**Mobile UV-C room disinfection tower**

**Who needs it and why**
- Cleaning teams in small hospitals and clinics. After wiping a room down, they want to expose it to UV-C light before the next patient.
- One person wheels the corded tower in, sets a time, leaves and starts it from outside.

**What it must do**
- Send direct light all round, from lamps that cover at least 600 to 1,500 mm above the floor.
- Run at 940 W from a 120 V, 15 A outlet (NEMA 5-15).
- Go dark if the door opens or someone is in the room. No single fault may keep it lit.
- Use lamps of a commonly stocked type, changed without tools.

**Moving and handling**
- Pass a doorway 1,000 mm wide and 2,000 mm high, in any attitude.
- Weigh no more than 70 kg.
- Take a 150 N push at the handles in any direction without damage or tipping, also when the wheels stop at a sill.
- Protect the lamps from walls and bed frames, and carry its own cord.
- People will step on any low surface: 800 N must leave no dent.

**Surroundings**
- Indoors, IP20.
- Everything in view of the lamps gets UV-C for years. Outer surfaces are wiped with disinfectant.

**Business**
- 50 a year, at a middle price: cost matters, but after safety.
- The maker is a sheet-metal and welding shop with some machining. There is no money for injection moulds or press tools.
- A technician must be able to take out all the power electronics together and work on them at a bench.

**Design reasoning**

**What the brief turns into**

Three demands pull against each other. The light must start low and end high, so the tower is tall. It must pass a doorway, so it is narrow. It must also stand a 150 N push with its wheels blocked. The other load cases are an 800 N foot on the base and a knock against a bed frame. UV-C also ages any bare plastic in view of the lamps.

**Twelve lamps round a mirror**

A lamp 900 mm long, standing on this base, would end near 1,384 mm, short of the 1,500 mm asked. The common 1,200 mm T8 tube has glass from 499 to 1,668 mm. Power sets the count: a ballast for two 75 W lamps draws 152 W, so six draw 912 W and leave 28 W for controls. A seventh would bring 1,064 W.

A flat bank of lamps would leave half the room dark. I put the twelve on a circle of 259 mm, 67 mm apart. Much of their light goes inward, so a polished aluminium column, 144 mm across, stands in the middle and throws it back. Stainless steel would reflect far less UV-C. The column also hides the wires to the upper lamp ends.

**A guard that is also the frame**

The column could carry the top, but the lamps would then be the outermost thing above the base. Six stainless posts on a 720 mm circle carry the top plate and keep walls off the glass. Each is a tube of 31.75 by 1.5 mm. If one post took the whole 150 N at 1,086 mm, 626 mm above the deck, its stress there would be 150 × 626 / 1,030 mm³ = 91 MPa, under half of 304's yield.

The posts are split at the handle ring, a flat 5 mm aluminium plate clamped between the halves. Black nylon grips above and below it make a handle 31 mm thick and 36 mm wide. The ring stays inside the base's outline, so the base meets a flat wall before the handle does. Two hooks on a rear post take the cord.

**Keeping a tall tower upright**

With trailing castors, the wheels stand 30 mm behind their swivels when the tower is pushed. Four castors on a 340 mm radius would leave 340 × cos 45° − 30 = 210 mm from the axis to the tipping line. Six leave 340 × cos 30° − 30 = 264 mm, so I use six. A pedal sweeps 131 mm from its swivel and the swivels are 340 mm apart, so neighbours cannot touch.

The pieces add up to 66 kg, or 647 N. To stand 150 N, the tipping line must then lie 150 × 1,086 / 647 = 252 mm out, on a radius of (252 + 30) / cos 30° = 325 mm. I chose 340 mm. Two opposite pedals swung outward then span 2 × (340 + 131) = 942 mm and pass the doorway. A radius of 310 mm would save 60 mm of base and 4 kg, but the tower would lift at 608 × 238 / 1,086 = 133 N. One of 360 mm would add 3 kg, which the mass limit can hardly bear.

Five castors lock both wheel and swivel. Their pedals swing under the skirt, so only one or two are in reach after a push. The tower has to be turned to reach the others.

**Holding glass between two plates**

Each lamp stands in a quarter-turn holder and is changed by hand. The upper holder is a sprung plunger with 6 mm of travel. Lamps vary by 2.4 mm, so the longest presses it in 3.5 mm and the shortest 1.1 mm. The frame can move a little without loading the glass. Two ribs, 30 mm deep, run under the deck from wall to wall, so that a foot on the deck draws the holders less far apart.

Both rings over the holders are the same plastic piece, because the presence sensors look out through the upper one. A metal ring would blind radar. Their metal-free paint keeps the UV off.

**A shell over a chassis**

The base is a hexagon, 771 mm across flats. Six ballasts, 240 mm long, lie along its walls and leave the middle for terminals and contactors. Fixing these inside the shell would mean servicing them through openings no larger than 246 by 196 mm. Instead they sit on a tray above a 5 mm aluminium floor that also carries the castors. Twelve bolts and the plugs free the whole chassis.

The shell is welded steel: 1.5 mm DC01 walls and a 2 mm deck. On a deck 60 mm narrower I estimate about 280 MPa under a foot beside a panel. That would yield mild steel, so the deck is S355.

Switch, breaker, stop button and cord entry sit in a recess of the rear wall. It is 36 mm deep and its tallest fitting stands 28 mm, so a flat wall cannot hit them. Only the cord itself stands out.

**Nobody in the room**

Six radar sensors form two channels of three. Each channel also passes one contact of the stop button and its own radio receiver, which serves the remote and one of two door sensors, and opens when that sensor's signal fails. A safety relay compares the channels and drops two contactors in series, without software. A welded contactor bars the next start through its mirror contact.

**Air and wires**

A 24 V, 3 W fan draws filtered air across the ballasts, which shed about 80 W if each lamp takes 69 W, a little under its rating. The air leaves up the column and through the lamp pockets. The impeller needs 0.006 N m at 2,400 rpm, or 1.5 W at the shaft.

Lamp leads pass a welded collar that stands 20 mm above the deck, so a spill in the lower ring does not run down it. Seven latching couplers and the board's keyed plugs part the shell from the chassis, all reached through the hatch.

**Making fifty a year**

Most of the metal shapes are laser-cut sheet, flat or with plain folds, since these need no tools of their own. Post ends and caps are turned. Grips are milled, which 50 sets a year can bear and a mould could not repay. The lamp rings are the one shape that needs a tool. They are pressure-formed from 6 mm sheet into a simple hollow tool, with 1 degree of draft and rounded edges, then routed.

**Building and servicing**

The shell is welded, coated and fitted out. Then come the lower holders and ring, lower posts, handle ring, upper posts, column, upper ring and top plate. The chassis is wired on the bench, lifted in from below and plugged in. Lamps go in last, down through the top plate's windows, or tilted in from below the handle ring under a low ceiling.

**Check against the brief**

- Light from 600 to 1,500 mm: met, 499 to 1,668 mm. Posts and handle ring shade narrow strips, never a whole side; the guard tubes and the control box still to be added must not change that.
- 940 W at 120 V: met on ratings. That is about 8 A on a 15 A outlet. How warm the ballasts run in the base is to be tested.
- Timed start from outside: the screen is there to set the time and the remote to start. The remote's reach through a closed door is to be tested.
- Doorway: met, 942 mm at the worst pedal position and 1,731 mm high over the receivers on top.
- Mass: the pieces in the program add up to about 66 kg, to be weighed. That leaves 4 kg for the cord and leads, and for what the model below doesn't have yet and can't be released without: the guard's tubes, the box for screen and stop button, and the low sensors. That is too close to call: the mass must be added up anew with all of them in.
- 150 N push: tipping isn't shown yet, as the sum passes by only 5% on an estimated mass. The post tubes hold; their joints and the grips are to be tested. With blocked wheels, and its mass on the axis, it lifts toward a corner at 647 N × 264 / 1,086 = 157 N. At the top plate, 99 N is enough. It would fall short at the handles if it weighed under 63 kg, or if its mass lay more than 12 mm off the axis. The centre of mass has to be worked out with the screen's box and the guard tubes in, and the castor circle widened if it lies too far out. A push on the finished tower must then confirm it.
- 800 N foot: missed at the touch screen, which lies in the deck and is not made to bear a foot. The screen must move up to the handle ring, into a sheet-metal box that opens away from the lamps; its size and fixing have to be worked out. The deck is to be tested, and so are the panels. The estimate of 280 against 355 MPa is for a deck 60 mm narrower. This one spans further and is stressed more, so that estimate must be made anew.
- Dark when occupied: missed close to the base, elsewhere to be tested. Each channel sees all round only from 0.6 m off the axis, and the sensors, 1.7 m up, look down at no more than 60 degrees, so someone crouching against the base may be missed. Both channels need more sensors low in the base walls, behind plastic windows, their number to be worked out.
- No single fault: to be tested. A lone door sensor could fail and leave only the radar, so each channel has its own, with its own receiver. If one fails, the other still opens its channel, and the relay drops both contactors.
- The stop button is only 390 mm up, lower than the 600 mm that machine practice asks. The remote is the main stop. The button must move up into the screen's box, and the leads of both must be shielded from the lamps.
- Lamp guard: met against walls, as the base reaches 385 mm from the axis and the lamps only 142 mm. Missed against a bed's corner above the deck, if it is narrower than the 328 mm between two posts. Upright aluminium tubes must close these gaps up to the handle ring, spaced to stop a bed but let a lamp through, and made to unscrew where a deck panel has to come out. Their number and their fixings have to be worked out.
- Lamps: met, with a standard T8 type on G13 caps that a quarter turn by hand frees.
- Cord storage: the hooks are there, but the cord's length has to be set and their room checked against it.
- Removable electronics: twelve bolts and the plugs free them all together, but the shell must be lifted about 200 mm to clear them and their leads, and a stand for that has to be worked out.
- IP20 and resistance to UV and disinfectant: to be tested. The screen's bezel is bare plastic in view of the lamps, and so are the USB socket, the lamp holders and the nylon grips. Bezel and socket must move into the screen's box. Carbon black only slows the grips' ageing, so they must be painted if they don't last. The holders must be of a grade made for UV-C. Plastic screw caps would age too, so they are aluminium.
- The upper posts' M8 studs are tightened close to yield; that torque is to be proven.
- Price: not costed; that must be done before release.

design.py (build123d, millimetres) builds the pieces and their assembly, and ends with product, the parts list, where each made piece names the folder of its shop programs. Its other words: bodies: what moves as one, the first standing still; joins: how the copies of a body hold; joints: a tree, each at 0 in the pose drawn; stops: copies that meet at the end of a range; rolls: how it runs on the floor; cables: drawn only; order: each copy with the way it comes from, and how far; show: about six seconds of the product at work; along: threaded on before the wire is fixed; yearly: how many are made in a year; spec: the ratings, loads, sizes and flows of such a product; drives: what moves each axis. Part 1 of 3:

FILE: design.py
"""Mobile UV-C disinfection tower: twelve T8 lamps round a polished column, on a hexagonal base with six castors."""

from math import cos, radians, sin, tan

from build123d import *


# Base shell
BASE_AF = 771
APOTHEM = BASE_AF / 2
SKIRT_Z, DECK_Z = 119, 460
WALL_H = DECK_Z - SKIRT_Z
WALL_T, WALL_R, DECK_T = 1.5, 5, 2
INNER = APOTHEM - WALL_T
CORNERS = range(0, 360, 60)
SIDES = range(30, 360, 60)
FRONT, REAR = 270, 90
SEAMS = (30, 150)  # butt welds in the middle of two rear faces
DECK_SEAM = 0.4  # deck and wall are welded from inside, and the deck's broken edge stays as a line
RIB_Y, RIB_H = 120, 30  # two ribs under the deck carry the lamp cluster from wall to wall, so that the lamp holders keep their distance
COLLAR_D, COLLAR_WALL, COLLAR_UP, COLLAR_DOWN, COLLAR_PLAY = 120, 2, 20, 6, 0.4  # the wire way stands higher than the pockets' sills

# Panels
PANEL_L, PANEL_W, PANEL_T, PANEL_R = 282, 164, 3, 3
PANEL_Y, PANEL_SCREW_X = 258, 128
DECK_OPENING, OPENING_R = (230, 130), 8
GASKET_T, GASKET_W, GASKET_LAND = 1.5, 5, 1
GASKET_GAP = 1  # the rivet nuts' heads stop each panel with its foam squeezed by a third
PANEL_Z = DECK_Z + GASKET_GAP
HATCH_L, HATCH_H, HATCH_Z, HATCH_SCREW_X = 306, 230, 314, 136
HATCH_OPENING, HATCH_CORNER_R = (246, 196), 35  # wide corners spread the wall's stress
SCREW_CAP_D, SCREW_CAP_H = 14, 6
BEZEL, BEZEL_H, GLASS = (120, 89), 11, (98, 62)
SCREEN_BODY, SCREEN_DEPTH, SCREEN_HOLES = (100, 68), 18, (110, 79)
USB_AT, USB_PITCH, USB_SLOT = (162, -194), 18, (9, 4)  # USB micro-B panel socket

# Control recess in the rear wall: deeper than any fitting is tall, and shaded from the lamps. Places are (distance along the wall, height).
RECESS, RECESS_Z, RECESS_DEPTH, RECESS_R = (290, 150), 360, 36, 1.5
STOP_AT, SOUNDER_AT, EARTH_AT, STOP_TRAVEL = (0, 390), (-65, 390), (-115, 390), 4
GLAND_AT, BREAKER_AT, SWITCH_AT, EARTH_BAR_AT = (-115, 318), (-65, 318), (-10, 318), (78, 310)
REMOTE_AT, REMOTE, DOOR_SENSOR_AT, DOOR_SENSOR, MAGNET = (70, 380), (36, 70, 14), ((118, 380), (86, 315)), (24, 70, 16), (15, 3)
EARTH_BAR, EARTH_BAR_HOLES, EARTH_WAYS, EARTH_PITCH = (14, 80, 18), 96, 9, 8
FITTING_DEPTH, DOME_DEPTH, STOP_DEPTH = 40, 30, 48

# Fan, low in a rear face: (face, distance along it, height)
FAN_AT, FAN_SIZE, FAN_H, FAN_HOLES, FAN_BORE, GUARD_T = (30, 90, 240), 120, 25, 105, 116, 6

# Posts and guard
POST_CIRCLE_R, POST_D = 360, 31.75
POST_WALL, POST_HOLE_D = 1.5, 32.6
INSERT_FLANGE, INSERT_SPIGOT, INSERT_L, INSERT_BOSS_D, INSERT_PLAY, EDGE_BREAK = 2, 6, 12, 14, 0.35, 0.5
NOSE_AF, NOSE_H, NOSE_LEAD, NOSE_PLAY, PILOT_HOLE_D = 13, 3.5, 1, 0.4, 15.5  # an insert's hexagon: key in the gusset, pilot in the handle ring, drive at the top
POST_STUD_L, RELIEF_D, RELIEF_W = 16, 6.3, 2.5
CAP_D, CAP_H, CAP_GROOVES, GROOVE_W, GROOVE_DEPTH = 38, 11, (3.5, 7.5), 1.5, 0.7
CAP_FLOOR, CAP_PLAY = 4, 0.25
HANDLE_Z, HANDLE_T, HANDLE_LINE = 1083, 5, 316
HANDLE_CORNER_R, HANDLE_INNER_R = 40, 50
GRIP_L, GRIP_H, GRIP_HEAD_W, GRIP_WAIST_W, GRIP_WAIST_L = 284, 13, 54, 36, 188
GRIP_CORNER_R, GRIP_NECK_R, GRIP_EDGE_R, GRIP_SCREW_X = 10, 9, 8, 116
TOP_Z, TOP_T, TOP_RIM_OUT, TOP_RIM_IN, TOP_CORNER_R = 1714, 6, 348, 282, 30
TOP_HUB_D, SPOKE_W, SPOKES, WINDOW_R = 320, 60, (0, 120), 6
HOOK_POST, HOOK_LEVELS = 120, (617, 925)
HOOK_T, HOOK_EYE_D, HOOK_W, HOOK_REACH, HOOK_TAB, HOOK_ANGLE, HOOK_R, HOOK_TIP_R = 6, 56, 26, 72, 44, 60, 9, 10
HOOK_BORE, HOOK_SCREW_L, HOOK_SCREWS = 32.2, 12, (135, 225)

# Lamps: T8 tube with G13 caps (IEC 60061)
LAMPS = range(0, 360, 30)
LAMP_CIRCLE_R, LAMP_D, LAMP_L, LAMP_CAP_H = 129.5, 25.5, 1199.4, 15
PIN_D, PIN_L, PIN_PITCH, LOCK_TURN = 2.4, 7, 12.7, 90
RING_D, RING_H, RING_WALL, RING_FLARE_R, RING_FLARE_Z = 317, 55, 2.5, 8, 5
RING_EDGE_R, RING_DRAFT = 4, 1
RING_LAND, LAND_PLAY = 2, 0.3  # the top is skimmed to this where the column's seat is cemented in
POCKET_W, POCKET_H, POCKET_R, POCKET_END_R = 32, 39, 13, 123
SPACERS, SPACER_CIRCLE_R, SPACER_L, SPACER_AF, SPACER_STUD_L, SPACER_THREAD_L = range(15, 360, 60), 81, 30, 10, 12, 16
COLUMN_D = 144
COLUMN_WALL, COLUMN_PLAY, SEAT_OUTSIDE_D, SEAT_DEPTH, SEAT_LIP, RING_BORE_PLAY = 1.5, 0.8, 178, 15, 10, 1.6
KEY_AT, NOTCH_W, NOTCH_H, NOTCH_R = (REAR, 68.5), 7, 6, 2.5  # a screw head in the lower seat keeps the column from turning
PAD_T, PAD_W, PAD_GAP = 8, 6, 5.5  # foam in the upper seat presses the column down on it
HOLDER_PLATE_T, HOLDER_PLATE_D, HOLDER_PLATE_BORE = 5, 307, COLLAR_D + 2
RING_LIFT = 1  # a holder plate stands so far out of its ring: spills drain out under the rim
REBATE = HOLDER_PLATE_T - RING_LIFT
HOLDER_W, HOLDER_H = 26, 19
HOLDER_TAIL, HOLDER_SCREW_X, HOLDER_PEG_D, HOLDER_SEAT_Z = 34, 17, 5, 11.5  # the screw is reached through the lamp's pocket
PIN_TRACK, HOLDER_SILL, LAMP_LIFT = 2.5, 1.2, 1.5
PLUNGER_D, PLUNGER_FLANGE_D, PLUNGER_FLANGE_T, PLUNGER_Z, PLUNGER_GUIDE_H = 21, 23, 2, 5, 13
PLUNGER_PRELOAD, PLUNGER_GIVE = 3.5, 2.5  # pressed in so far by the longest lamp (the shortest is 2.4 less), and what is left of its stroke
LAMP_Z = DECK_Z + HOLDER_PLATE_T + HOLDER_H + LAMP_L / 2
PLUNGER_FACE = TOP_Z - HOLDER_PLATE_T - LAMP_Z - LAMP_L / 2

# Radar sensors look out through the upper ring's wall, between the pockets; every second one belongs to the same stop channel
RADARS, RADAR_FACE_R, RADAR = range(45, 360, 60), 150, (14, 24, 38)
RADAR_FOOT, RADAR_SCREW_R, RADAR_PEG_R, RADAR_LEAD_Z = (26, 12, 2), 129, 143, 22

# Castors
HEADING, WHEEL_D, WHEEL_W = 15, 100, 32
CASTOR_CIRCLE_R, TRAIL = 340, 30  # swivels close to the skirt and a short trail, against tipping
FORK_W, FORK_T, AXLE_D = 42, 3, 8
CASTOR_H, CASTOR_PLATE, CASTOR_PLATE_T, CASTOR_HOLES = 135, (70, 95), 3, (45, 75)  # the short side points outward
RACE_Z, CROWN_Z, KINGPIN_D = 126, 114, 14
FREE = (210,)  # the left front castor has no pedal; of the other five, one or two trail out from under the skirt, on the side of whoever pushes
PEDAL_Z, PEDAL_L, PEDAL_T, PEDAL_SWING = 109.5, 100, 3, 30

# Chassis
FLOOR_T, FLOOR_PLAY, FLOOR_CORNER_R = 5, 2, 10
FLOOR_TOP = CASTOR_H + FLOOR_T
GUSSET_T, GUSSET_W, GUSSET_IN, GUSSET_SCREW, SOCKET_CLEAR_D = 4, 140, 332, (348, 40), 24
POST_Z = FLOOR_TOP + GUSSET_T
TRAY_T, TRAY_APOTHEM, TRAY_CORNER_R, TRAY_LIFT, TRAY_POST_R = 2, 272, 20, 25, 295
TRAY_INNER_POSTS = (180, 120)
TRAY_Z = CASTOR_H + TRAY_LIFT
TRAY_TOP = TRAY_Z + TRAY_T

# Electrics
BALLAST_R, BALLAST, BALLAST_CASE_L, BALLAST_HOLES, FOOT_T = 242, (43, 240, 30), 212, 226, 1
BALLAST_SOCKET, BALLAST_SOCKET_Y = (30, 34, 9), 82
RAIL_Y, SOCKET_RAIL_Y, RAIL_L, RAIL_HOLES, RAIL_W, RAIL_H, RAIL_T = 140, -15, 300, 280, 35, 7.5, 1  # EN 60715 top-hat rail
RELAY_X, RELAY = -118, (22.5, 90, 100)
SUPPLY_X, SUPPLY = -82, (35, 90, 55)
BLOCK_X, BLOCK = -29, (60, 56, 42)
METER_X, METER = 15, (18, 85, 62)
CONTACTOR_XS, CONTACTOR = (78, 44), (27, 85, 62)
TERMINAL_X, TERMINAL = 113, (30, 70, 42)
LAMP_SOCKET, LAMP_SOCKET_PITCH, SOCKET_FACES = (38, 70, 42), 40, (210, 150, 270, 90, 30, 330)  # one for each ballast, in line with the hatch
COUPLER_W, COUPLER_IN, COUPLER_OUT, COUPLER_WALL, COUPLER_PLAY, COUPLER_CODE, COUPLER_BARB = 16, 12, 22, 2, 0.1, 4, 0.5
FILTER_AT, FILTER, FILTER_HOLES, FILTER_SOCKET, FILTER_SOCKET_Y = (185, 0), (50, 64, 30), 76, (42, 12, 9), 22
BOARD_Y, BOARD, BOARD_T, BOARD_HOLES, BOARD_LIFT = -130, (160, 100), 1.6, (75, 90), 10
BOARD_Z = TRAY_Z + BOARD_LIFT
SOCKETS = {"supply": (-64, 41), "fan": (-53, 41), "sounder": (-42, 41), "contactor 2": (-29, 41), "contactor 1": (-13, 41), "relay": (21, 41), "stop": (45, 41), "current": (38, -41),
           **{f"sensor {k + 1}": (30 + 17 * (k // 2), 28 - 12 * (k % 2)) for k in range(len(RADARS))}, "radio 1": (60, 3), "radio 2": (36, 3), "screen": (-16, -41), "usb": (54, -41)}  # JST XH and PH
PLUG_AT = (1120, -720)
# Earth studs on the floor (x, y), a holder plate (angle, radius), the column (angle, height) and the panels (x)
FLOOR_EARTH, PLATE_EARTH, COLUMN_EARTH, PANEL_EARTH_X = (-55, -315), (165, 104), (135, 7.5), -85
LUG_T, LUG_L, LUG_SAG, STUD_FLANGE = 1, 18, 0.18, 0.8

# Holes
CLEAR = {3: 3.4, 4: 4.5, 5: 5.5, 6: 6.6, 8: 9, 12: 12.4, 16: 16.4, 22: 22.5}
WIDE = {5: 6, 6: 8}  # where a screw has to find a welded or riveted nut
RIVET_NUT_HOLE, CLINCH_HOLE, WELD_NUT_HOLE, EARTH_HOLE, STANDOFF_HOLE = 7.1, 10.5, 8, 5, {3: 4.2, 4: 7.1}
COUNTERSINK_D = 11.2  # ISO 10642 M5

BRAKED = [a for a in SIDES if a not in FREE]
RIB_L = 2 * (INNER - RIB_Y * sin(radians(30))) / cos(radians(30))
LOWER_POST_L = HANDLE_Z - POST_Z - 2 * INSERT_FLANGE
UPPER_POST_Z = HANDLE_Z + HANDLE_T
UPPER_POST_L = TOP_Z - CAP_FLOOR - UPPER_POST_Z - 2 * INSERT_FLANGE
COLUMN_Z = DECK_Z + RING_LIFT + RING_H - SEAT_DEPTH
COLUMN_L = TOP_Z - DECK_Z - 2 * (COLUMN_Z - DECK_Z) - PAD_GAP
ON_FLOOR = (Align.CENTER, Align.CENTER, Align.MIN)
HANGING = (Align.CENTER, Align.CENTER, Align.MAX)
FLIP, OVER = Rot(180, 0, 0), Rot(0, 180, 0)


def around(angle, radius=0, z=0, along=0):
    """A place at an angle about the tower's axis, with x pointing outward."""
    return Rot(0, 0, angle) * Pos(radius, along, z)


def on_wall(face, along, z, out=0):
    """A place on the outside of a wall, with z pointing out of it and y up."""
    return Rot(0, 0, face + 90) * Pos(along, -APOTHEM - out, z) * Rot(90, 0, 0)


def in_recess(along, z, out=0):
    """A place on the back of the control recess, with z pointing out of it and y up."""
    return on_wall(REAR, along, z, out - RECESS_DEPTH)


def grid(pitch_x, pitch_y):
    return [(i * pitch_x / 2, j * pitch_y / 2) for i in (-1, 1) for j in (-1, 1)]


def flat(places):
    return [(p.position.X, p.position.Y) for p in places]


POST_SPOTS = flat(around(a, POST_CIRCLE_R) for a in CORNERS)
SPACER_SPOTS = flat(around(a, SPACER_CIRCLE_R) for a in SPACERS)
TOP_SPACER_SPOTS = [(-x, y) for x, y in SPACER_SPOTS]
RADIO_SPOTS = flat(around(a, 18) for a in (105, 285))  # between the leads that come down the column
PANEL_SPOTS = [(x, y) for y in (-PANEL_Y, PANEL_Y) for x in (-PANEL_SCREW_X, PANEL_SCREW_X)]
USB_SPOTS = [(USB_AT[0] + s * USB_PITCH / 2, USB_AT[1]) for s in (-1, 1)]
GRIP_SPOTS = flat(around(a, HANDLE_LINE, 0, s * GRIP_SCREW_X) for a in SIDES for s in (-1, 1))
FLOOR_SPOTS = flat(around(a, GUSSET_SCREW[0], 0, s * GUSSET_SCREW[1]) for a in CORNERS for s in (-1, 1))
CASTOR_PLACES = {a: around(a, CASTOR_CIRCLE_R) for a in SIDES}
CASTOR_SPOTS = flat(place * Pos(x, y) for place in CASTOR_PLACES.values() for x, y in grid(*CASTOR_HOLES))
TRAY_SPOTS = flat(around(a, TRAY_POST_R) for a in CORNERS) + grid(*TRAY_INNER_POSTS)
FAN_SPOTS = grid(FAN_HOLES, FAN_HOLES)
BALLAST_SPOTS = flat(around(a, BALLAST_R, 0, s * BALLAST_HOLES / 2) for a in SIDES for s in (-1, 1))
RAIL_SPOTS = [(s * RAIL_HOLES / 2, y) for y in (RAIL_Y, SOCKET_RAIL_Y) for s in (-1, 1)]
SOCKET_XS = {face: (k - (len(SOCKET_FACES) - 1) / 2) * LAMP_SOCKET_PITCH for k, face in enumerate(SOCKET_FACES)}
FILTER_SPOTS = [(FILTER_AT[0], FILTER_AT[1] + s * FILTER_HOLES / 2) for s in (-1, 1)]
EARTH_BAR_SPOTS = [(EARTH_BAR_AT[0] + s * EARTH_BAR_HOLES / 2, EARTH_BAR_AT[1]) for s in (-1, 1)]
TRAY_STUD_SPOTS = BALLAST_SPOTS + FILTER_SPOTS + RAIL_SPOTS
WELD_NUT_SPOTS = [(GUSSET_SCREW[0] - POST_CIRCLE_R, s * GUSSET_SCREW[1]) for s in (-1, 1)]
BOARD_HOLE_SPOTS = [(i * BOARD_HOLES[0], j * BOARD_HOLES[1] / 2) for i in (-1, 0, 1) for j in (-1, 1)]
BOARD_SPOTS = [(x, BOARD_Y + y) for x, y in BOARD_HOLE_SPOTS]
REAR_WALL_HOLES = [(FAN_AT, FAN_BORE), *[((FAN_AT[0], FAN_AT[1] + x, FAN_AT[2] + y), CLEAR[4]) for x, y in FAN_SPOTS]]
RECESS_HOLES = [(STOP_AT, CLEAR[22]), (SOUNDER_AT, CLEAR[22]), (GLAND_AT, CLEAR[16]), (BREAKER_AT, CLEAR[12]), (SWITCH_AT, CLEAR[12]), (EARTH_AT, EARTH_HOLE),
                *[(spot, 4) for spot in EARTH_BAR_SPOTS]]


# ---------------------------------------------------------------- shared sketches

def hexagon(apothem, corner_r):
    with BuildSketch() as sketch:
        RegularPolygon(apothem, 6, major_radius=False)
        fillet(sketch.vertices(), corner_r)
    return sketch.sketch


def wall_section(keep):
    """The wall seen from above: what lies between the two seams (Mode.INTERSECT), or the rest (Mode.SUBTRACT)."""
    with BuildSketch() as sketch:
        add(hexagon(APOTHEM, WALL_R + WALL_T))
        add(hexagon(INNER, WALL_R), mode=Mode.SUBTRACT)
        Polygon((0, 0), *flat(around(a, BASE_AF) for a in (SEAMS[0], REAR, SEAMS[1])), align=None, mode=keep)
    return sketch.sketch


def waist_notch():
    """What is cut from one side of a grip, and of the handle ring under it, to leave the waist."""
    with BuildSketch() as sketch:
        with Locations((0, GRIP_WAIST_W / 2)):
            Trapezoid(GRIP_WAIST_L + 2 * GRIP_H, GRIP_H, 45, rotation=180, align=(Align.CENTER, Align.MAX))
    return sketch.sketch


def blend_necks(sketch, lines):
    """Rounds the steps between heads and waists; lines are the grips' places."""
    step = (GRIP_HEAD_W - GRIP_WAIST_W) / 2
    for length, width, radius in ((GRIP_WAIST_L, GRIP_WAIST_W, GRIP_NECK_R), (GRIP_WAIST_L + 2 * step, GRIP_HEAD_W, GRIP_CORNER_R)):
        spots = [(line * Pos(x, y)).position for line in lines for x, y in grid(length, width)]
        fillet([v for v in sketch.vertices() if any((Vector(v) - s).length < 0.01 for s in spots)], radius)


def grip_outline():
    with BuildSketch() as sketch:
        RectangleRounded(GRIP_L, GRIP_HEAD_W, GRIP_CORNER_R)
        with PolarLocations(0, 2):
            add(waist_notch(), mode=Mode.SUBTRACT)
        blend_necks(sketch, [Location()])
    return sketch.sketch


def recess_back():
    """The flat back of the control recess, between its four folds."""
    with BuildSketch() as sketch:
        Rectangle(RECESS[0] - 2 * RECESS_R, RECESS[1] - 2 * RECESS_R)
        for (along, z), d in RECESS_HOLES:
            with Locations((along, z - RECESS_Z)):
                Circle(d / 2, mode=Mode.SUBTRACT)
    return sketch.sketch


# ---------------------------------------------------------------- base

def make_front_wall():
    with BuildPart() as wall:
        extrude(wall_section(Mode.SUBTRACT), WALL_H, dir=(0, 0, 1))
        with BuildSketch(Plane(on_wall(FRONT, 0, HATCH_Z - SKIRT_Z))):
            RectangleRounded(*HATCH_OPENING, HATCH_CORNER_R)
            with GridLocations(2 * HATCH_SCREW_X, 0, 2, 1):
                Circle(RIVET_NUT_HOLE / 2)
        extrude(amount=-WALL_T, mode=Mode.SUBTRACT)
    return wall.part


def make_rear_wall():
    with BuildPart() as wall:
        extrude(wall_section(Mode.INTERSECT), WALL_H, dir=(0, 0, 1))
        with BuildSketch(Plane(on_wall(REAR, 0, RECESS_Z - SKIRT_Z))):
            RectangleRounded(*RECESS, PANEL_R)
        extrude(amount=-WALL_T, mode=Mode.SUBTRACT)
        for (face, along, z), d in REAR_WALL_HOLES:
            with Locations(on_wall(face, along, z - SKIRT_Z)):
                Hole(d / 2, WALL_T)
    return wall.part


RECESS_FLANGE = RECESS_DEPTH - WALL_T - RECESS_R


def make_control_recess():  # a folded pan; its corner seams are welded shut
    with BuildPart() as pan:
        extrude(recess_back(), WALL_T)
        for angle in range(0, 360, 90):
            reach, length = (size - 2 * RECESS_R for size in (RECESS[::-1] if angle % 180 else RECESS))
            with BuildSketch(Plane(around(angle, reach / 2, WALL_T + RECESS_R) * Rot(90, 0, 0))):
                Circle(RECESS_R + WALL_T)
                Circle(RECESS_R, mode=Mode.SUBTRACT)
                Rectangle(RECESS_DEPTH, RECESS_DEPTH, align=(Align.MIN, Align.MAX), mode=Mode.INTERSECT)
                with Locations((RECESS_R, 0)):
                    Rectangle(WALL_T, RECESS_FLANGE, align=(Align.MIN, Align.MIN))
            extrude(amount=length / 2, both=True)
    return pan.part


def make_deck():
    with BuildPart() as deck:
        with BuildSketch():
            add(hexagon(INNER, WALL_R))
            Circle((COLLAR_D + COLLAR_PLAY) / 2, mode=Mode.SUBTRACT)
            with GridLocations(0, 2 * PANEL_Y, 1, 2):
                RectangleRounded(*DECK_OPENING, OPENING_R, mode=Mode.SUBTRACT)
            with Locations(USB_AT):
                SlotOverall(*USB_SLOT, mode=Mode.SUBTRACT)
        extrude(amount=DECK_T)
        chamfer(deck.faces().sort_by(Axis.Z)[-1].outer_wire().edges(), DECK_SEAM)
        for spots, d in ((POST_SPOTS, POST_HOLE_D), (SPACER_SPOTS, CLEAR[6]), (PANEL_SPOTS, RIVET_NUT_HOLE), (USB_SPOTS, CLEAR[3])):
            with Locations(*spots):
                Hole(d / 2)
    return deck.part


def make_deck_rib():  # a strip of the deck's sheet, on edge
    with BuildPart() as rib:
        with BuildSketch():
            Rectangle(RIB_L, RIB_H)
        extrude(amount=DECK_T)
    return rib.part


def make_gusset():  # origin on the post's axis
    with BuildPart() as gusset:
        with BuildSketch():
            with Locations((-POST_CIRCLE_R, 0)):
                add(hexagon(INNER, WALL_R))
            with Locations((GUSSET_IN - POST_CIRCLE_R, 0)):
                RectangleRounded(GUSSET_W, GUSSET_W, OPENING_R, align=(Align.MIN, Align.CENTER), mode=Mode.INTERSECT)
            RegularPolygon((NOSE_AF + NOSE_PLAY) / 2, 6, major_radius=False, mode=Mode.SUBTRACT)
        extrude(amount=GUSSET_T)
        with Locations(*WELD_NUT_SPOTS):
            Hole(WELD_NUT_HOLE / 2)
    return gusset.part


def make_floor():
    with BuildPart() as floor:
        extrude(hexagon(INNER - FLOOR_PLAY, FLOOR_CORNER_R), FLOOR_T, dir=(0, 0, 1))
        for spots, d in ((FLOOR_SPOTS, WIDE[6]), (POST_SPOTS, SOCKET_CLEAR_D), (CASTOR_SPOTS, CLINCH_HOLE), (TRAY_SPOTS, STANDOFF_HOLE[4]), ([FLOOR_EARTH], EARTH_HOLE)):
            with Locations(*spots):
                Hole(d / 2)
    return floor.part


def make_tray():
    with BuildPart() as tray:
        extrude(hexagon(TRAY_APOTHEM, TRAY_CORNER_R), TRAY_T, dir=(0, 0, 1))
        for spots, d in ((TRAY_SPOTS, CLEAR[4]), (TRAY_STUD_SPOTS, 4), (BOARD_SPOTS, STANDOFF_HOLE[3])):
            with Locations(*spots):
                Hole(d / 2)
    return tray.part


def cover(length, width, screw_x):
    with BuildSketch() as sketch:
        RectangleRounded(length, width, PANEL_R)
        with GridLocations(2 * screw_x, 0, 2, 1):
            Circle(WIDE[5] / 2, mode=Mode.SUBTRACT)
    return sketch.sketch


def make_screen_panel():
    with BuildPart() as panel:
        with BuildSketch():
            add(cover(PANEL_L, PANEL_W, PANEL_SCREW_X))
            RectangleRounded(SCREEN_BODY[0] + 1, SCREEN_BODY[1] + 1, PANEL_R, mode=Mode.SUBTRACT)
        extrude(amount=PANEL_T)
        with Locations(*grid(*SCREEN_HOLES)):
            Hole(CLEAR[3] / 2)
    return panel.part


def make_rear_panel():
    with BuildPart() as panel:
        extrude(cover(PANEL_L, PANEL_W, PANEL_SCREW_X), PANEL_T)
    return panel.part


def make_hatch():
    with BuildPart() as hatch:
        extrude(cover(HATCH_L, HATCH_H, HATCH_SCREW_X), PANEL_T)
    return hatch.part


def gasket_round(opening, corner_r):
    """A frame of foam between an opening and its screws, narrow enough for two screws to squeeze it."""
    with BuildPart() as gasket:
        with BuildSketch():
            for margin, mode in ((GASKET_LAND + GASKET_W, Mode.ADD), (GASKET_LAND, Mode.SUBTRACT)):
                RectangleRounded(opening[0] + 2 * margin, opening[1] + 2 * margin, corner_r + margin, mode=mode)
        extrude(amount=GASKET_T)
    return gasket.part


def make_panel_gasket():
    return gasket_round(DECK_OPENING, OPENING_R)


def make_hatch_gasket():
    return gasket_round(HATCH_OPENING, HATCH_CORNER_R)


# ---------------------------------------------------------------- guard

def tube(d, wall, length):
    with BuildPart() as length_of_tube:
        with BuildSketch():
            Circle(d / 2)
            Circle(d / 2 - wall, mode=Mode.SUBTRACT)
        extrude(amount=length)
    return length_of_tube.part


def make_wire_collar():
    return tube(COLLAR_D, COLLAR_WALL, COLLAR_DOWN + COLLAR_UP)


def make_lower_post():
    return tube(POST_D, POST_WALL, LOWER_POST_L)


def make_upper_post():
    return tube(POST_D, POST_WALL, UPPER_POST_L)


INSERT_D = POST_D - 2 * POST_WALL - INSERT_PLAY


def weld_in_end():
    """The flange that closes a post, and the spigot that centres it."""
    with BuildPart() as end:
        Cylinder(POST_D / 2, INSERT_FLANGE, align=ON_FLOOR)
        Cylinder(INSERT_D / 2, INSERT_SPIGOT, align=ON_FLOOR)
        chamfer(end.edges().group_by(Axis.Z)[-1], EDGE_BREAK)
    return end.part


def make_post_insert():  # weld-in end with an M8 thread and a hexagon for a 13 mm socket
    with BuildPart() as insert:
        Cylinder(PILOT_HOLE_D / 2, NOSE_H, align=HANGING)
        chamfer(insert.edges().group_by(Axis.Z)[0], NOSE_LEAD)
        with BuildSketch():
            RegularPolygon(NOSE_AF / 2, 6, major_radius=False)
        extrude(amount=-NOSE_H, mode=Mode.INTERSECT)
        add(weld_in_end())
        Cylinder(INSERT_BOSS_D / 2, INSERT_L, align=ON_FLOOR)
        chamfer(insert.edges().group_by(Axis.Z)[-1], EDGE_BREAK)
        Hole(8 / 2)
        chamfer([e for e in insert.edges().filter_by(GeomType.CIRCLE) if abs(e.radius - 8 / 2) < 0.01], EDGE_BREAK)
    return insert.part


def make_post_stud():  # weld-in end of an upper post, with its M8 stud
    with BuildPart() as stud:
        with Locations((0, 0, -RELIEF_W)):
            Cylinder(8 / 2, POST_STUD_L - RELIEF_W, align=HANGING)
        chamfer(stud.edges().group_by(Axis.Z)[0], NOSE_LEAD)
        Cylinder(RELIEF_D / 2, RELIEF_W, align=HANGING)
        add(weld_in_end())
    return stud.part


def make_post_cap():
    with BuildPart() as cap:
        Cylinder(CAP_D / 2, CAP_H, align=ON_FLOOR)
        with Locations((0, 0, CAP_H)):
            CounterBoreHole(PILOT_HOLE_D / 2, (POST_D + CAP_PLAY) / 2, CAP_H - CAP_FLOOR)
        chamfer(cap.edges().filter_by(GeomType.CIRCLE).group_by(Axis.Z)[-1], EDGE_BREAK)
        with BuildSketch(Plane.XZ):
            with Locations(*[(CAP_D / 2, z) for z in CAP_GROOVES]):
                Rectangle(2 * GROOVE_DEPTH, GROOVE_W)
        revolve(mode=Mode.SUBTRACT)
    return cap.part


GRIP_LINES = [around(a, HANDLE_LINE) * Rot(0, 0, 90) for a in SIDES]


def make_handle_ring():
    with BuildPart() as ring:
        with BuildSketch() as band:
            add(hexagon(HANDLE_LINE + GRIP_HEAD_W / 2, HANDLE_CORNER_R))
            add(hexagon(HANDLE_LINE - GRIP_HEAD_W / 2, HANDLE_INNER_R), mode=Mode.SUBTRACT)
            with Locations(*GRIP_LINES), PolarLocations(0, 2):
                add(waist_notch(), mode=Mode.SUBTRACT)
            blend_necks(band, GRIP_LINES)
        extrude(amount=HANDLE_T)
        for spots, d in ((POST_SPOTS, PILOT_HOLE_D), (GRIP_SPOTS, CLEAR[6])):  # the grips may swell
            with Locations(*spots):
                Hole(d / 2)
    return ring.part


def make_upper_grip():
    with BuildPart() as grip:
        extrude(grip_outline(), GRIP_H)
        fillet(grip.edges().group_by(Axis.Z)[-1], GRIP_EDGE_R)
        with Locations((-GRIP_SCREW_X, 0, GRIP_H), (GRIP_SCREW_X, 0, GRIP_H)):
            CounterSinkHole(CLEAR[5] / 2, COUNTERSINK_D / 2, counter_sink_angle=90)
    return grip.part


def make_lower_grip():
    with BuildPart() as grip:
        extrude(grip_outline(), GRIP_H)
        fillet(grip.edges().group_by(Axis.Z)[-1], GRIP_EDGE_R)
        with GridLocations(2 * GRIP_SCREW_X, 0, 2, 1):
            Hole(5 / 2)  # M5
    return grip.part


def make_top_plate():
    with BuildPart() as plate:
        with BuildSketch(mode=Mode.PRIVATE) as windows:
            RegularPolygon(TOP_RIM_IN, 6, major_radius=False)
            Circle(TOP_HUB_D / 2, mode=Mode.SUBTRACT)
            for angle in SPOKES:
                Rectangle(BASE_AF, SPOKE_W, rotation=angle, mode=Mode.SUBTRACT)
            fillet(windows.vertices(), WINDOW_R)
        with BuildSketch():
            add(hexagon(TOP_RIM_OUT, TOP_CORNER_R))
            add(windows.sketch, mode=Mode.SUBTRACT)
        extrude(amount=TOP_T)
        for spots, d in ((POST_SPOTS, CLEAR[8]), (TOP_SPACER_SPOTS, CLEAR[6]), (RADIO_SPOTS, CLEAR[22])):
            with Locations(*spots):
                Hole(d / 2)
    return plate.part


def hook_eye():
    """The flat part of a cord hook: the eye round the post, and the arm as far as the bend."""
    with BuildSketch() as sketch:
        Circle(HOOK_EYE_D / 2)
        Rectangle(HOOK_REACH, HOOK_W, align=(Align.MIN, Align.CENTER))
        fillet(sketch.vertices().filter_by_position(Axis.X, 0, HOOK_EYE_D / 2), HOOK_TIP_R)
        Circle(HOOK_BORE / 2, mode=Mode.SUBTRACT)
    return sketch.sketch


def make_cord_hook():
    with BuildPart() as hook:
        extrude(hook_eye(), HOOK_T)
        revolve(hook.faces().sort_by(Axis.X)[-1], Axis((HOOK_REACH, 0, HOOK_T + HOOK_R), (0, -1, 0)), HOOK_ANGLE)
        tab = Axis((0, 0, 0), (cos(radians(HOOK_ANGLE)), 0, sin(radians(HOOK_ANGLE))))
        extrude(hook.faces().sort_by(tab)[-1], HOOK_TAB)
        fillet(hook.faces().sort_by(tab)[-1].edges().sort_by(SortBy.LENGTH)[:2], HOOK_TIP_R)
        with Locations(*[around(a, HOOK_EYE_D / 2, HOOK_T / 2) * Rot(0, 90, 0) for a in HOOK_SCREWS]):
            Hole(3 / 2, HOOK_EYE_D / 2)  # M3 set screws
    return hook.part


# ---------------------------------------------------------------- lamp cluster

SEAT_D = COLUMN_D + COLUMN_PLAY
SEAT_Z = RING_H - SEAT_DEPTH
SEAT_FOOT_Z = REBATE + SPACER_L
SEAT_T = RING_H - RING_LAND - SEAT_FOOT_Z
SEAT_FLOOR = SEAT_Z - SEAT_FOOT_Z


def ring_form(inset=0):
    """A ring's outside as it is formed, or what lies so far inside it, with the flange that is trimmed off below z = 0."""
    slope, flange_z = tan(radians(RING_DRAFT)), RING_FLARE_Z - RING_FLARE_R - inset
    crown, foot = (RING_D / 2 - inset - (z - RING_H / 2) * slope for z in (RING_H - inset, flange_z))
    with BuildPart() as form:
        with BuildSketch(Plane.XZ) as section:
            Polygon((0, RING_H - inset), (0, -RING_H), (RING_D, -RING_H), (RING_D, flange_z), (foot, flange_z), (crown, RING_H - inset), align=None)
            for corner, radius in (((crown, RING_H - inset), RING_EDGE_R - inset), ((foot, flange_z), RING_FLARE_R + inset)):
                fillet(section.vertices().sort_by_distance(corner)[0], radius)
        revolve()
    return form.part


def make_lamp_ring():  # z = 0 faces the deck or the top plate
    with BuildPart() as ring:
        add(ring_form())
        add(ring_form(RING_WALL), mode=Mode.SUBTRACT)
        split(bisect_by=Plane.XY)
        Hole((COLUMN_D + RING_BORE_PLAY) / 2)
        Cylinder((SEAT_OUTSIDE_D + LAND_PLAY) / 2, RING_H - RING_LAND, align=ON_FLOOR, mode=Mode.SUBTRACT)
        with BuildSketch(*[Plane(around(a, POCKET_END_R, RING_H) * Rot(0, 90, 90)) for a in LAMPS]):
            RectangleRounded(POCKET_W, 2 * POCKET_H, POCKET_R)
        extrude(amount=RING_D / 2, mode=Mode.SUBTRACT)
        with PolarLocations(POCKET_END_R, len(LAMPS)):
            Hole(POCKET_W / 2)
    return ring.part


def make_column_seat():  # cemented under a ring's top; it stands on six spacers
    with BuildPart() as seat:
        Cylinder(SEAT_OUTSIDE_D / 2, SEAT_T, align=ON_FLOOR)
        with Locations((0, 0, SEAT_T)):
            CounterBoreHole(SEAT_D / 2 - SEAT_LIP, SEAT_D / 2, SEAT_T - SEAT_FLOOR)
        chamfer([e for e in seat.edges().group_by(Axis.Z)[-1] if abs(e.radius - SEAT_D / 2) < 0.01], EDGE_BREAK)
        with Locations(*SPACER_SPOTS):
            Hole(6 / 2)  # M6
        with Locations(around(*KEY_AT)):
            Hole(4 / 2)  # M4
    return seat.part


def make_holder_plate():
    with BuildPart() as plate:
        Cylinder(HOLDER_PLATE_D / 2, HOLDER_PLATE_T, align=ON_FLOOR)
        Hole(HOLDER_PLATE_BORE / 2)
        with Locations(*SPACER_SPOTS):
            Hole(CLEAR[6] / 2)
        for angles, peg_r, screw_r in ((LAMPS, LAMP_CIRCLE_R, LAMP_CIRCLE_R - HOLDER_SCREW_X), (RADARS, RADAR_PEG_R, RADAR_SCREW_R)):
            with PolarLocations(peg_r, len(angles), angles[0]):
                Hole(HOLDER_PEG_D / 2 + 0.2)
            with PolarLocations(screw_r, len(angles), angles[0]):
                Hole(3 / 2)
        with Locations(around(*PLATE_EARTH)):
            Hole(EARTH_HOLE / 2)
    return plate.part


def make_column():
    with BuildPart() as column:
        add(tube(COLUMN_D, COLUMN_WALL, COLUMN_L))
        with BuildSketch(Plane(around(KEY_AT[0]) * Rot(0, 90, 90))):
            RectangleRounded(NOTCH_W, 2 * NOTCH_H, NOTCH_R)
        extrude(amount=COLUMN_D, mode=Mode.SUBTRACT)
        with Locations(around(COLUMN_EARTH[0], COLUMN_D / 2, COLUMN_EARTH[1]) * Rot(0, 90, 0)):
            Hole(EARTH_HOLE / 2, 2 * COLUMN_WALL)  # earth stud, down in the ring's seat
    return column.part


def make_column_pad():
    return tube(SEAT_D, PAD_W, PAD_T)


def make_controller_board():
    with BuildPart() as board:
        with BuildSketch():
            Rectangle(*BOARD)
        extrude(amount=BOARD_T)
        with Locations(*BOARD_HOLE_SPOTS):
            Hole(3.2 / 2)
    return board.part


# ---------------------------------------------------------------- bought units

def make_lamp():
    return tube(LAMP_D, 0.8, LAMP_L - 2 * LAMP_CAP_H)


def make_lamp_cap():  # G13; the pins point to -z
    with BuildPart() as cap:
        Cylinder(LAMP_D / 2, LAMP_CAP_H, align=ON_FLOOR)
        with GridLocations(0, PIN_PITCH, 1, 2):
            Cylinder(PIN_D / 2, PIN_L, align=HANGING)
    return cap.part


def holder_body(height):
    """A G13 holder's foot, on a peg and one screw; the lamp enters from +x."""
    with BuildPart() as body:
        with BuildSketch():
            Circle(HOLDER_W / 2)
            Rectangle(HOLDER_TAIL, HOLDER_W, align=(Align.MAX, Align.CENTER))
        extrude(amount=height)
        with Locations((-HOLDER_SCREW_X, 0, height)):
            CounterBoreHole(CLEAR[3] / 2, 3.5, height - HOLDER_SEAT_Z)
        Cylinder(HOLDER_PEG_D / 2, 2.5, align=HANGING)
    return body.part


def make_lower_holder():  # the pins come in over a sill and turn in two quarter tracks
    with BuildPart() as holder:
        add(holder_body(HOLDER_H))
        with BuildSketch(Plane.XY.offset(HOLDER_H)):
            with BuildLine(mode=Mode.PRIVATE):
                arc = CenterArc((0, 0), PIN_PITCH / 2, 90, LOCK_TURN)
            with PolarLocations(0, 2):
                SlotArc(arc, PIN_TRACK)
            SlotCenterToCenter(PIN_PITCH, PIN_TRACK)
        extrude(amount=-PIN_L, mode=Mode.SUBTRACT)
        with Locations((0, 0, HOLDER_H)):
            Box(HOLDER_W, PIN_TRACK, PIN_L - HOLDER_SILL, align=(Align.MIN, Align.CENTER, Align.MAX), mode=Mode.SUBTRACT)
    return holder.part


def make_upper_holder():
    with BuildPart() as holder:
        add(holder_body(PLUNGER_GUIDE_H))
        with Locations((0, 0, PLUNGER_Z - PLUNGER_GIVE)):
            Cylinder(PLUNGER_FLANGE_D / 2 + 0.02, PLUNGER_GIVE + PLUNGER_FLANGE_T + PLUNGER_PRELOAD, align=ON_FLOOR, mode=Mode.SUBTRACT)
            Cylinder(PLUNGER_D / 2 + 0.02, PLUNGER_GUIDE_H, align=ON_FLOOR, mode=Mode.SUBTRACT)
    return holder.part


def make_holder_plunger():  # the sprung half of an upper holder, near the middle of its stroke: it follows the lamp, and the frame never loads the glass
    with BuildPart() as plunger:
        with Locations((0, 0, PLUNGER_Z)):
            Cylinder(PLUNGER_D / 2, PLUNGER_FACE - PLUNGER_Z, align=ON_FLOOR)
            Cylinder(PLUNGER_FLANGE_D / 2, PLUNGER_FLANGE_T, align=ON_FLOOR)
        with BuildSketch(Plane.XY.offset(PLUNGER_FACE)):
            Circle((PIN_PITCH + PIN_TRACK) / 2)
            Circle((PIN_PITCH - PIN_TRACK) / 2, mode=Mode.SUBTRACT)
            with Locations((-PIN_PITCH / 2, 0)):
                Rectangle(PLUNGER_D, PIN_TRACK, align=(Align.MIN, Align.CENTER))
        extrude(amount=-PIN_L, mode=Mode.SUBTRACT)
    return plunger.part


def make_castor_plate():  # castor pieces have their origin on the floor, under the swivel
    with BuildPart() as plate:
        with BuildSketch(Plane.XY.offset(CASTOR_H)):
            RectangleRounded(*CASTOR_PLATE, 8)
            with Locations(*grid(*CASTOR_HOLES)):
                Circle(CLEAR[8] / 2, mode=Mode.SUBTRACT)
        extrude(amount=-CASTOR_PLATE_T)
        with Locations((0, 0, RACE_Z)):
            Cylinder(31, CASTOR_H - RACE_Z, align=ON_FLOOR)
            Cylinder(KINGPIN_D / 2, RACE_Z - CROWN_Z + 0.1, align=HANGING)
        with Locations((0, 0, CROWN_Z - 0.1)):
            Cylinder(KINGPIN_D, 3, align=HANGING)
    return plate.part


def make_castor_fork():
    axle, nose = (-TRAIL, WHEEL_D / 2), 14
    with BuildPart() as fork:
        with BuildSketch(Plane.XZ):
            Polygon((-TRAIL - nose, CROWN_Z + FORK_T), (-TRAIL - nose, axle[1]), (-TRAIL + nose * cos(radians(40)), axle[1] - nose * sin(radians(40))),
                    (24, CROWN_Z - 10), (24, CROWN_Z + FORK_T), align=None)
            with Locations(axle):
                Circle(nose)
        extrude(amount=FORK_W / 2, both=True)
        with Locations((0, 0, CROWN_Z)):
            Box(2 * WHEEL_D, FORK_W - 2 * FORK_T, CROWN_Z, align=HANGING, mode=Mode.SUBTRACT)
            Cylinder(30, RACE_Z - CROWN_Z, align=ON_FLOOR)
        Hole(KINGPIN_D / 2 + 0.05)
        with Locations(Pos(axle[0], 0, axle[1]) * Rot(90, 0, 0)):
            Cylinder(AXLE_D / 2, FORK_W)
            with Locations((0, 0, -FORK_W / 2 - 1), (0, 0, FORK_W / 2 + 1)):
                Cylinder(7, 2)
        with Locations(Pos(-TRAIL, 0, PEDAL_Z) * Rot(90, 0, 0)):
            Hole(2.55)
    return fork.part


def make_wheel():  # origin on the axle, which lies along y
    with BuildPart() as wheel:
        with BuildSketch() as section:
            Rectangle(WHEEL_D / 2, WHEEL_W, align=(Align.MIN, Align.CENTER))
            fillet(section.vertices().group_by(Axis.X)[-1], 7)
            with Locations((40, -WHEEL_W / 2), (40, WHEEL_W / 2)):
                Rectangle(3, 6, mode=Mode.SUBTRACT)
            Rectangle(10, FORK_W - 2 * FORK_T - 0.4, align=(Align.MIN, Align.CENTER))
            Rectangle(AXLE_D / 2 + 0.05, FORK_W, align=(Align.MIN, Align.CENTER), mode=Mode.SUBTRACT)
        revolve(axis=Axis.Y)
    return wheel.part


def make_brake_pedal():  # origin on its pivot
    width = FORK_W - 2 * FORK_T - 0.4
    with BuildPart() as pedal:
        Box(PEDAL_L, width, PEDAL_T, align=(Align.MAX, Align.CENTER, Align.CENTER))
        Cylinder(2.5, FORK_W, rotation=(90, 0, 0))
        with Locations((-9, 0)):
            Box(5, width, CROWN_Z - PEDAL_Z, align=ON_FLOOR)
        with Locations((-PEDAL_L + 12, 0)):
            Box(24, width, 5, align=ON_FLOOR)
    return pedal.part


def make_screen():
    with BuildPart() as screen:
        with BuildSketch():
            RectangleRounded(*BEZEL, 2)
        extrude(amount=BEZEL_H)
        chamfer(screen.edges().group_by(Axis.Z)[-1], 1)
        with Locations((0, 0, BEZEL_H)):
            Box(*GLASS, 2, align=HANGING, mode=Mode.SUBTRACT)
        with BuildSketch():
            RectangleRounded(*SCREEN_BODY, PANEL_R)
        extrude(amount=-SCREEN_DEPTH)
        with Locations(*grid(*SCREEN_HOLES)):
            Hole(3 / 2, 7)
    return screen.part


def make_screen_glass():
    with BuildPart() as glass:
        Box(*GLASS, 1.2, align=ON_FLOOR)
    return glass.part


def make_screw_cap():  # pushed over the head of an ISO 4762 M5 screw
    with BuildPart() as cap:
        Cylinder(SCREW_CAP_D / 2, SCREW_CAP_H, align=ON_FLOOR)
        fillet(cap.edges().group_by(Axis.Z)[-1], 2)
        Cylinder(8.5 / 2, 5, align=ON_FLOOR, mode=Mode.SUBTRACT)
    return cap.part


def make_usb_socket():  # z = 0 lies under the deck
    with BuildPart() as socket:
        with BuildSketch():
            SlotOverall(USB_PITCH + 8, 10)
        extrude(amount=-9)
        Box(12, 9, 30, align=HANGING)
        with BuildSketch():
            SlotOverall(USB_SLOT[0] - 0.6, USB_SLOT[1] - 0.6)
            Rectangle(6.4, 1.9, mode=Mode.SUBTRACT)
        extrude(amount=DECK_T)
        with GridLocations(USB_PITCH, 0, 2, 1):
            Hole(3 / 2, 7)
    return socket.part


def make_motion_sensor():  # origin on the tower's axis; it stands on a peg and one screw and looks along +x
    with BuildPart() as sensor:
        with Locations((RADAR_FACE_R, 0)):
            Box(*RADAR, align=(Align.MAX, Align.CENTER, Align.MIN))
            fillet(sensor.edges().filter_by(Axis.Z), 2)
            Box(*RADAR_FOOT, align=(Align.MAX, Align.CENTER, Align.MIN))
        with Locations((RADAR_SCREW_R, 0)):
            Hole(CLEAR[3] / 2)
        with Locations((RADAR_PEG_R, 0)):
            Cylinder(HOLDER_PEG_D / 2, 2.5, align=HANGING)
    return sensor.part


def panel_dome():
    """A low dome on a flange, with an M22 body behind the panel."""
    with BuildPart() as dome:
        Cylinder(17, 3, align=ON_FLOOR)
        Cylinder(12, 11, align=ON_FLOOR)
        fillet(dome.edges().group_by(Axis.Z)[-1], 7.5)
        Cylinder(22 / 2, DOME_DEPTH, align=HANGING)
    return dome.part


def make_radio_receiver():
    return panel_dome()


def make_sounder():
    return panel_dome()


def transmitter(size, buttons):
    with BuildPart() as case:
        with BuildSketch():
            RectangleRounded(*size[:2], 6)
        extrude(amount=size[2])
        fillet(case.edges().group_by(Axis.Z)[-1], 3)
        with Locations((0, 0, size[2])), GridLocations(0, 24, 1, buttons):
            Cylinder(size[0] / 4, 1, align=ON_FLOOR)
        Cylinder(MAGNET[0] / 2, MAGNET[1], align=ON_FLOOR, mode=Mode.SUBTRACT)
    return case.part


def make_remote():
    return transmitter(REMOTE, 2)


def make_door_sensor():
    return transmitter(DOOR_SENSOR, 1)


def make_stop_body():
    with BuildPart() as body:
        Cylinder(15, 12, align=ON_FLOOR)
        Cylinder(22 / 2, STOP_DEPTH, align=HANGING)
        with Locations((0, 0, 12)):
            Hole(6.05, 8)
        with Locations((0, 0, 4)):
            Cylinder(8.05, 3 + STOP_TRAVEL, align=HANGING, mode=Mode.SUBTRACT)
    return body.part

def make_stop_button():
    with BuildPart() as button:
        with Locations((0, 0, 12 + STOP_TRAVEL)):
            Cylinder(20, 12, align=ON_FLOOR)
            fillet(button.edges().group_by(Axis.Z)[-1], 8)
            Cylinder(6, 8 + STOP_TRAVEL, align=HANGING)
        with Locations((0, 0, 4)):
            Cylinder(8, 3, align=HANGING)
    return button.part


def make_breaker():  # z = 0 lies against the inside of the recess
    with BuildPart() as breaker:
        Box(30, 16, FITTING_DEPTH, align=HANGING)
        Cylinder(12 / 2, 11, align=ON_FLOOR)
        Cylinder(3.5, 17, align=ON_FLOOR)
    return breaker.part


def make_main_switch():
    with BuildPart() as switch:
        Box(22, 34, FITTING_DEPTH, align=HANGING)
        Cylinder(12 / 2, 11, align=ON_FLOOR)
        with Locations((0, 0, 9)):
            Cone(1.8, 2.6, 18, align=ON_FLOOR)
    return switch.part


def make_ballast():
    with BuildPart() as ballast:
        Box(BALLAST[0], BALLAST_CASE_L, BALLAST[2], align=ON_FLOOR)
        fillet(ballast.edges().filter_by(Axis.Y).group_by(Axis.Z)[-1], 3)
        Box(BALLAST[0], BALLAST[1], FOOT_T, align=ON_FLOOR)
        with GridLocations(0, BALLAST_HOLES, 1, 2):
            Hole(CLEAR[4] / 2)
    return ballast.part


def make_line_filter():
    with BuildPart() as case:
        Box(*FILTER, align=ON_FLOOR)
        fillet(case.edges().filter_by(Axis.Z), 4)
        with BuildSketch():
            SlotCenterToCenter(FILTER_HOLES, 14, rotation=90)
        extrude(amount=FOOT_T)
        with GridLocations(0, FILTER_HOLES, 1, 2):
            Hole(CLEAR[4] / 2)
    return case.part


def terminal_strip(size, ways_x, ways_y):
    """A shrouded push-in terminal, with a release slot beside each way."""
    with BuildPart() as strip:
        Box(*size, align=ON_FLOOR)
        chamfer(strip.edges().group_by(Axis.Z)[-1], 1)
        with Locations((0, 0, size[2])), GridLocations(size[0] / ways_x, size[1] - 5, ways_x, ways_y):
            Box(3, 1.5, 2, align=HANGING, mode=Mode.SUBTRACT)
    return strip.part


def make_ballast_socket():
    return terminal_strip(BALLAST_SOCKET, 4, 2)


def make_filter_socket():
    return terminal_strip(FILTER_SOCKET, 4, 2)


def make_earth_bar():
    with BuildPart() as bar:
        Box(*EARTH_BAR, align=ON_FLOOR)
        with BuildSketch():
            SlotCenterToCenter(EARTH_BAR_HOLES, EARTH_BAR[0], rotation=90)
        extrude(amount=FOOT_T)
        with GridLocations(0, EARTH_BAR_HOLES, 1, 2):
            Hole(CLEAR[4] / 2)
    return bar.part


def make_rail():
    with BuildPart() as rail:
        Box(RAIL_L, RAIL_W - 8, RAIL_H, align=ON_FLOOR)
        with Locations((0, 0, RAIL_H)):
            Box(RAIL_L, RAIL_W, RAIL_T, align=HANGING)
            Box(RAIL_L, RAIL_W - 8 - 2 * RAIL_T, RAIL_H - RAIL_T, align=HANGING, mode=Mode.SUBTRACT)
        with GridLocations(RAIL_HOLES, 0, 2, 1):
            Hole(CLEAR[4] / 2)
    return rail.part


def rail_unit(width, length, height):
    """A housing whose foot clips over the top-hat rail; z = 0 is the rail's top."""
    with BuildPart() as unit:
        with Locations((0, 0, -4)):
            Box(width, length, height - 8, align=ON_FLOOR)
        Box(width, min(45, length - 32), height, align=ON_FLOOR)
        Box(width, RAIL_W, RAIL_T, align=HANGING, mode=Mode.SUBTRACT)
        Box(width, RAIL_W - 1.2, 4, align=HANGING, mode=Mode.SUBTRACT)
    return unit.part


def make_power_supply():
    return rail_unit(*SUPPLY)


def make_contactor():
    return rail_unit(*CONTACTOR)


def make_safety_relay():
    return rail_unit(*RELAY)


def make_current_sensor():
    return rail_unit(*METER)


def make_lamp_terminal():
    return rail_unit(*BLOCK)


def coupler_nose(width, play=0):
    """What enters a socket: one corner is cut, so that it goes in one way only, and a barb on each side latches."""
    with BuildPart() as nose:
        with BuildSketch() as section:
            Rectangle(width - 2 * COUPLER_WALL + 2 * play, COUPLER_W + 2 * play)
            chamfer(section.vertices().group_by(Axis.X)[-1].sort_by(Axis.Y)[-1], COUPLER_CODE)
        extrude(amount=-COUPLER_IN)
        with Locations((0, 0, -COUPLER_IN / 2)):
            Box(width / 3 + 2 * play, COUPLER_W + 2 * (COUPLER_BARB + play), 2 + 2 * play)
    return nose.part


def coupler_socket(size):
    with BuildPart() as housing:
        add(rail_unit(*size))
        with Locations((0, 0, size[2])):
            add(coupler_nose(size[0], COUPLER_PLAY), mode=Mode.SUBTRACT)
    return housing.part


def coupler_plug(width):
    """z = 0 lies on its socket."""
    with BuildPart() as plug:
        Box(width, COUPLER_W + 2 * COUPLER_WALL, COUPLER_OUT, align=ON_FLOOR)
        chamfer(plug.edges().group_by(Axis.Z)[-1], 1)
        add(coupler_nose(width))
    return plug.part


def make_mains_terminal():
    return coupler_socket(TERMINAL)


def make_mains_coupler():
    return coupler_plug(TERMINAL[0])


def make_lamp_socket():
    return coupler_socket(LAMP_SOCKET)


def make_lamp_coupler():
    return coupler_plug(LAMP_SOCKET[0])


def make_fan_frame():
    with BuildPart() as frame:
        with BuildSketch():
            RectangleRounded(FAN_SIZE, FAN_SIZE, 6)
            Circle(FAN_BORE / 2, mode=Mode.SUBTRACT)
        extrude(amount=FAN_H)
        with BuildSketch(Plane.XY.offset(FAN_H)):
            Circle(21)
            for angle in (45, 135):
                Rectangle(FAN_BORE + 2, 5, rotation=angle)
        extrude(amount=-3)
        with Locations((0, 0, FAN_H)):
            Cylinder(8, FAN_H - 5, align=HANGING)
        with Locations(*FAN_SPOTS):
            Hole(CLEAR[4] / 2)
    return frame.part


def make_fan_impeller():
    with BuildPart() as impeller:
        with Locations((0, 0, FAN_H / 2 - 0.5)), PolarLocations(37, 7):
            Box(36, 24, 1.5, rotation=(35, 0, 0))
        with Locations((0, 0, 2)):
            Cylinder(22, FAN_H - 5.2, align=ON_FLOOR)
        with Locations((0, 0, FAN_H)):
            Hole(8.05, FAN_H - 4.8)
    return impeller.part


def make_fan_guard():
    with BuildPart() as guard:
        with BuildSketch():
            RectangleRounded(FAN_SIZE + 4, FAN_SIZE + 4, 8)
            Circle(FAN_BORE / 2, mode=Mode.SUBTRACT)
            with GridLocations(0, 8, 1, 14):
                Rectangle(FAN_SIZE, 2)
        extrude(amount=GUARD_T)
        with Locations(*FAN_SPOTS):
            Hole(CLEAR[4] / 2)
    return guard.part


def make_grommet():  # z = 0 is the collar's rim
    with BuildPart() as grommet:
        with BuildSketch(Plane.XZ):
            with Locations(((COLLAR_D - COLLAR_WALL) / 2, 0)):
                with Locations((0, -2)):
                    RectangleRounded(COLLAR_WALL + 3, 7, 1.4)
                Rectangle(COLLAR_WALL, 7, align=(Align.CENTER, Align.MAX), mode=Mode.SUBTRACT)
        revolve()
    return grommet.part


def make_earth_lug():
    with BuildPart() as lug:
        with BuildSketch():
            Circle(5)
            Rectangle(5, LUG_L, align=(Align.CENTER, Align.MAX))
            Circle(2.65, mode=Mode.SUBTRACT)
        extrude(amount=LUG_T)
        with Locations((0, 4 - LUG_L, 0)):
            Box(5, 8, 5, align=ON_FLOOR)
    return lug.part


PLUG_D, PLUG_L = 32, 55


def make_plug():  # NEMA 5-15P
    with BuildPart() as plug:
        Cylinder(PLUG_D / 2, PLUG_L, align=HANGING)
        chamfer(plug.edges().group_by(Axis.Z)[0], 8)
        with Locations((-6.35, 3), (6.35, 3)):
            Box(1.5, 6.35, 16, align=ON_FLOOR)
        with Locations((0, -8.9)):
            Cylinder(2.4, 21, align=ON_FLOOR)
    return plug.part


def make_gland():
    with BuildPart() as gland:
        with BuildSketch():
            RegularPolygon(9.5, 6, major_radius=False)
        extrude(amount=3.5)
        with Locations((0, 0, 3.5)):
            Cylinder(10.6, 21.5, align=ON_FLOOR)
        fillet(gland.edges().group_by(Axis.Z)[-1], 3)
        Cylinder(16 / 2, 8, align=HANGING)
        Hole(4.5)
    return gland.part


# ---------------------------------------------------------------- fasteners

def screw(d, length, head_d, head_h, key, dome=0):
    with BuildPart() as part:
        Cylinder(head_d / 2, head_h, align=ON_FLOOR)
        if dome:
            fillet(part.edges().group_by(Axis.Z)[-1], dome)
        Cylinder(d / 2, length, align=HANGING)
        with BuildSketch(Plane.XY.offset(head_h)):
            RegularPolygon(key / 2, 6, major_radius=False)
        extrude(amount=-head_h * 0.6, mode=Mode.SUBTRACT)
    return part.part


def pan_screw(d, length, head_d, head_h):
    with BuildPart() as part:
        Cylinder(head_d / 2, head_h, align=ON_FLOOR)
        fillet(part.edges().group_by(Axis.Z)[-1], head_h / 2)
        Cylinder(d / 2, length, align=HANGING)
        with Locations((0, 0, head_h)), PolarLocations(0, 2, angular_range=180):
            Box(d, d / 5, head_h / 2, align=HANGING, mode=Mode.SUBTRACT)
    return part.part


def countersunk_screw(d, length, head_d, key):
    with BuildPart() as part:
        Cone(d / 2, head_d / 2, (head_d - d) / 2, align=HANGING)
        Cylinder(d / 2, length, align=HANGING)
        with BuildSketch():
            RegularPolygon(key / 2, 6, major_radius=False)
        extrude(amount=-2, mode=Mode.SUBTRACT)
    return part.part


def flange_bolt(d, length, af, head_h, flange_d):
    with BuildPart() as part:
        with BuildSketch():
            RegularPolygon(af / 2, 6, major_radius=False)
        extrude(amount=head_h)
        Cylinder(flange_d / 2, d / 5, align=ON_FLOOR)
        Cylinder(d / 2, length, align=HANGING)
    return part.part


def nut(d, af, height):
    with BuildPart() as part:
        with BuildSketch():
            RegularPolygon(af / 2, 6, major_radius=False)
        extrude(amount=height)
        Hole(d / 2)
    return part.part


def rod(d, length, align=HANGING):
    with BuildPart() as part:
        Cylinder(d / 2, length, align=align)
    return part.part


def clinch_nut():
    with BuildPart() as part:
        Cylinder(12.7 / 2, 5.5, align=ON_FLOOR)
        Cylinder(CLINCH_HOLE / 2, 2.2, align=HANGING)
        Hole(8 / 2)
    return part.part


def weld_nut():  # DIN 929 M6
    with BuildPart() as part:
        add(nut(6, 11, 5))
        Cylinder(WELD_NUT_HOLE / 2 - 0.1, 0.7, align=HANGING)
        Hole(6 / 2)
    return part.part


def rivet_nut(grip):  # M5, closed end, as set in a sheet of that thickness
    with BuildPart() as part:
        Cylinder(10 / 2, GASKET_GAP, align=ON_FLOOR)
        Cylinder(RIVET_NUT_HOLE / 2, 16, align=HANGING)
        with Locations((0, 0, -grip)):
            Cylinder(9.5 / 2, 1.5, align=HANGING)
        with Locations((0, 0, GASKET_GAP)):
            CounterBoreHole(5 / 2, 5.6 / 2, 5.5, 15.5)
    return part.part


def weld_stud():  # ISO 13918 PT M5 x 10
    with BuildPart() as part:
        Cylinder(6.5 / 2, STUD_FLANGE, align=ON_FLOOR)
        Cylinder(5 / 2, 10, align=ON_FLOOR)
    return part.part


def hex_spacer():  # M6, male and female
    with BuildPart() as part:
        with BuildSketch():
            RegularPolygon(SPACER_AF / 2, 6, major_radius=False)
        extrude(amount=SPACER_L)
        Cylinder(6 / 2, SPACER_L + SPACER_STUD_L, align=ON_FLOOR)
        Cylinder(6 / 2, SPACER_THREAD_L, align=ON_FLOOR, mode=Mode.SUBTRACT)
    return part.part


def standoff(d, length):
    return tube(STANDOFF_HOLE[d], (STANDOFF_HOLE[d] - d) / 2, length)
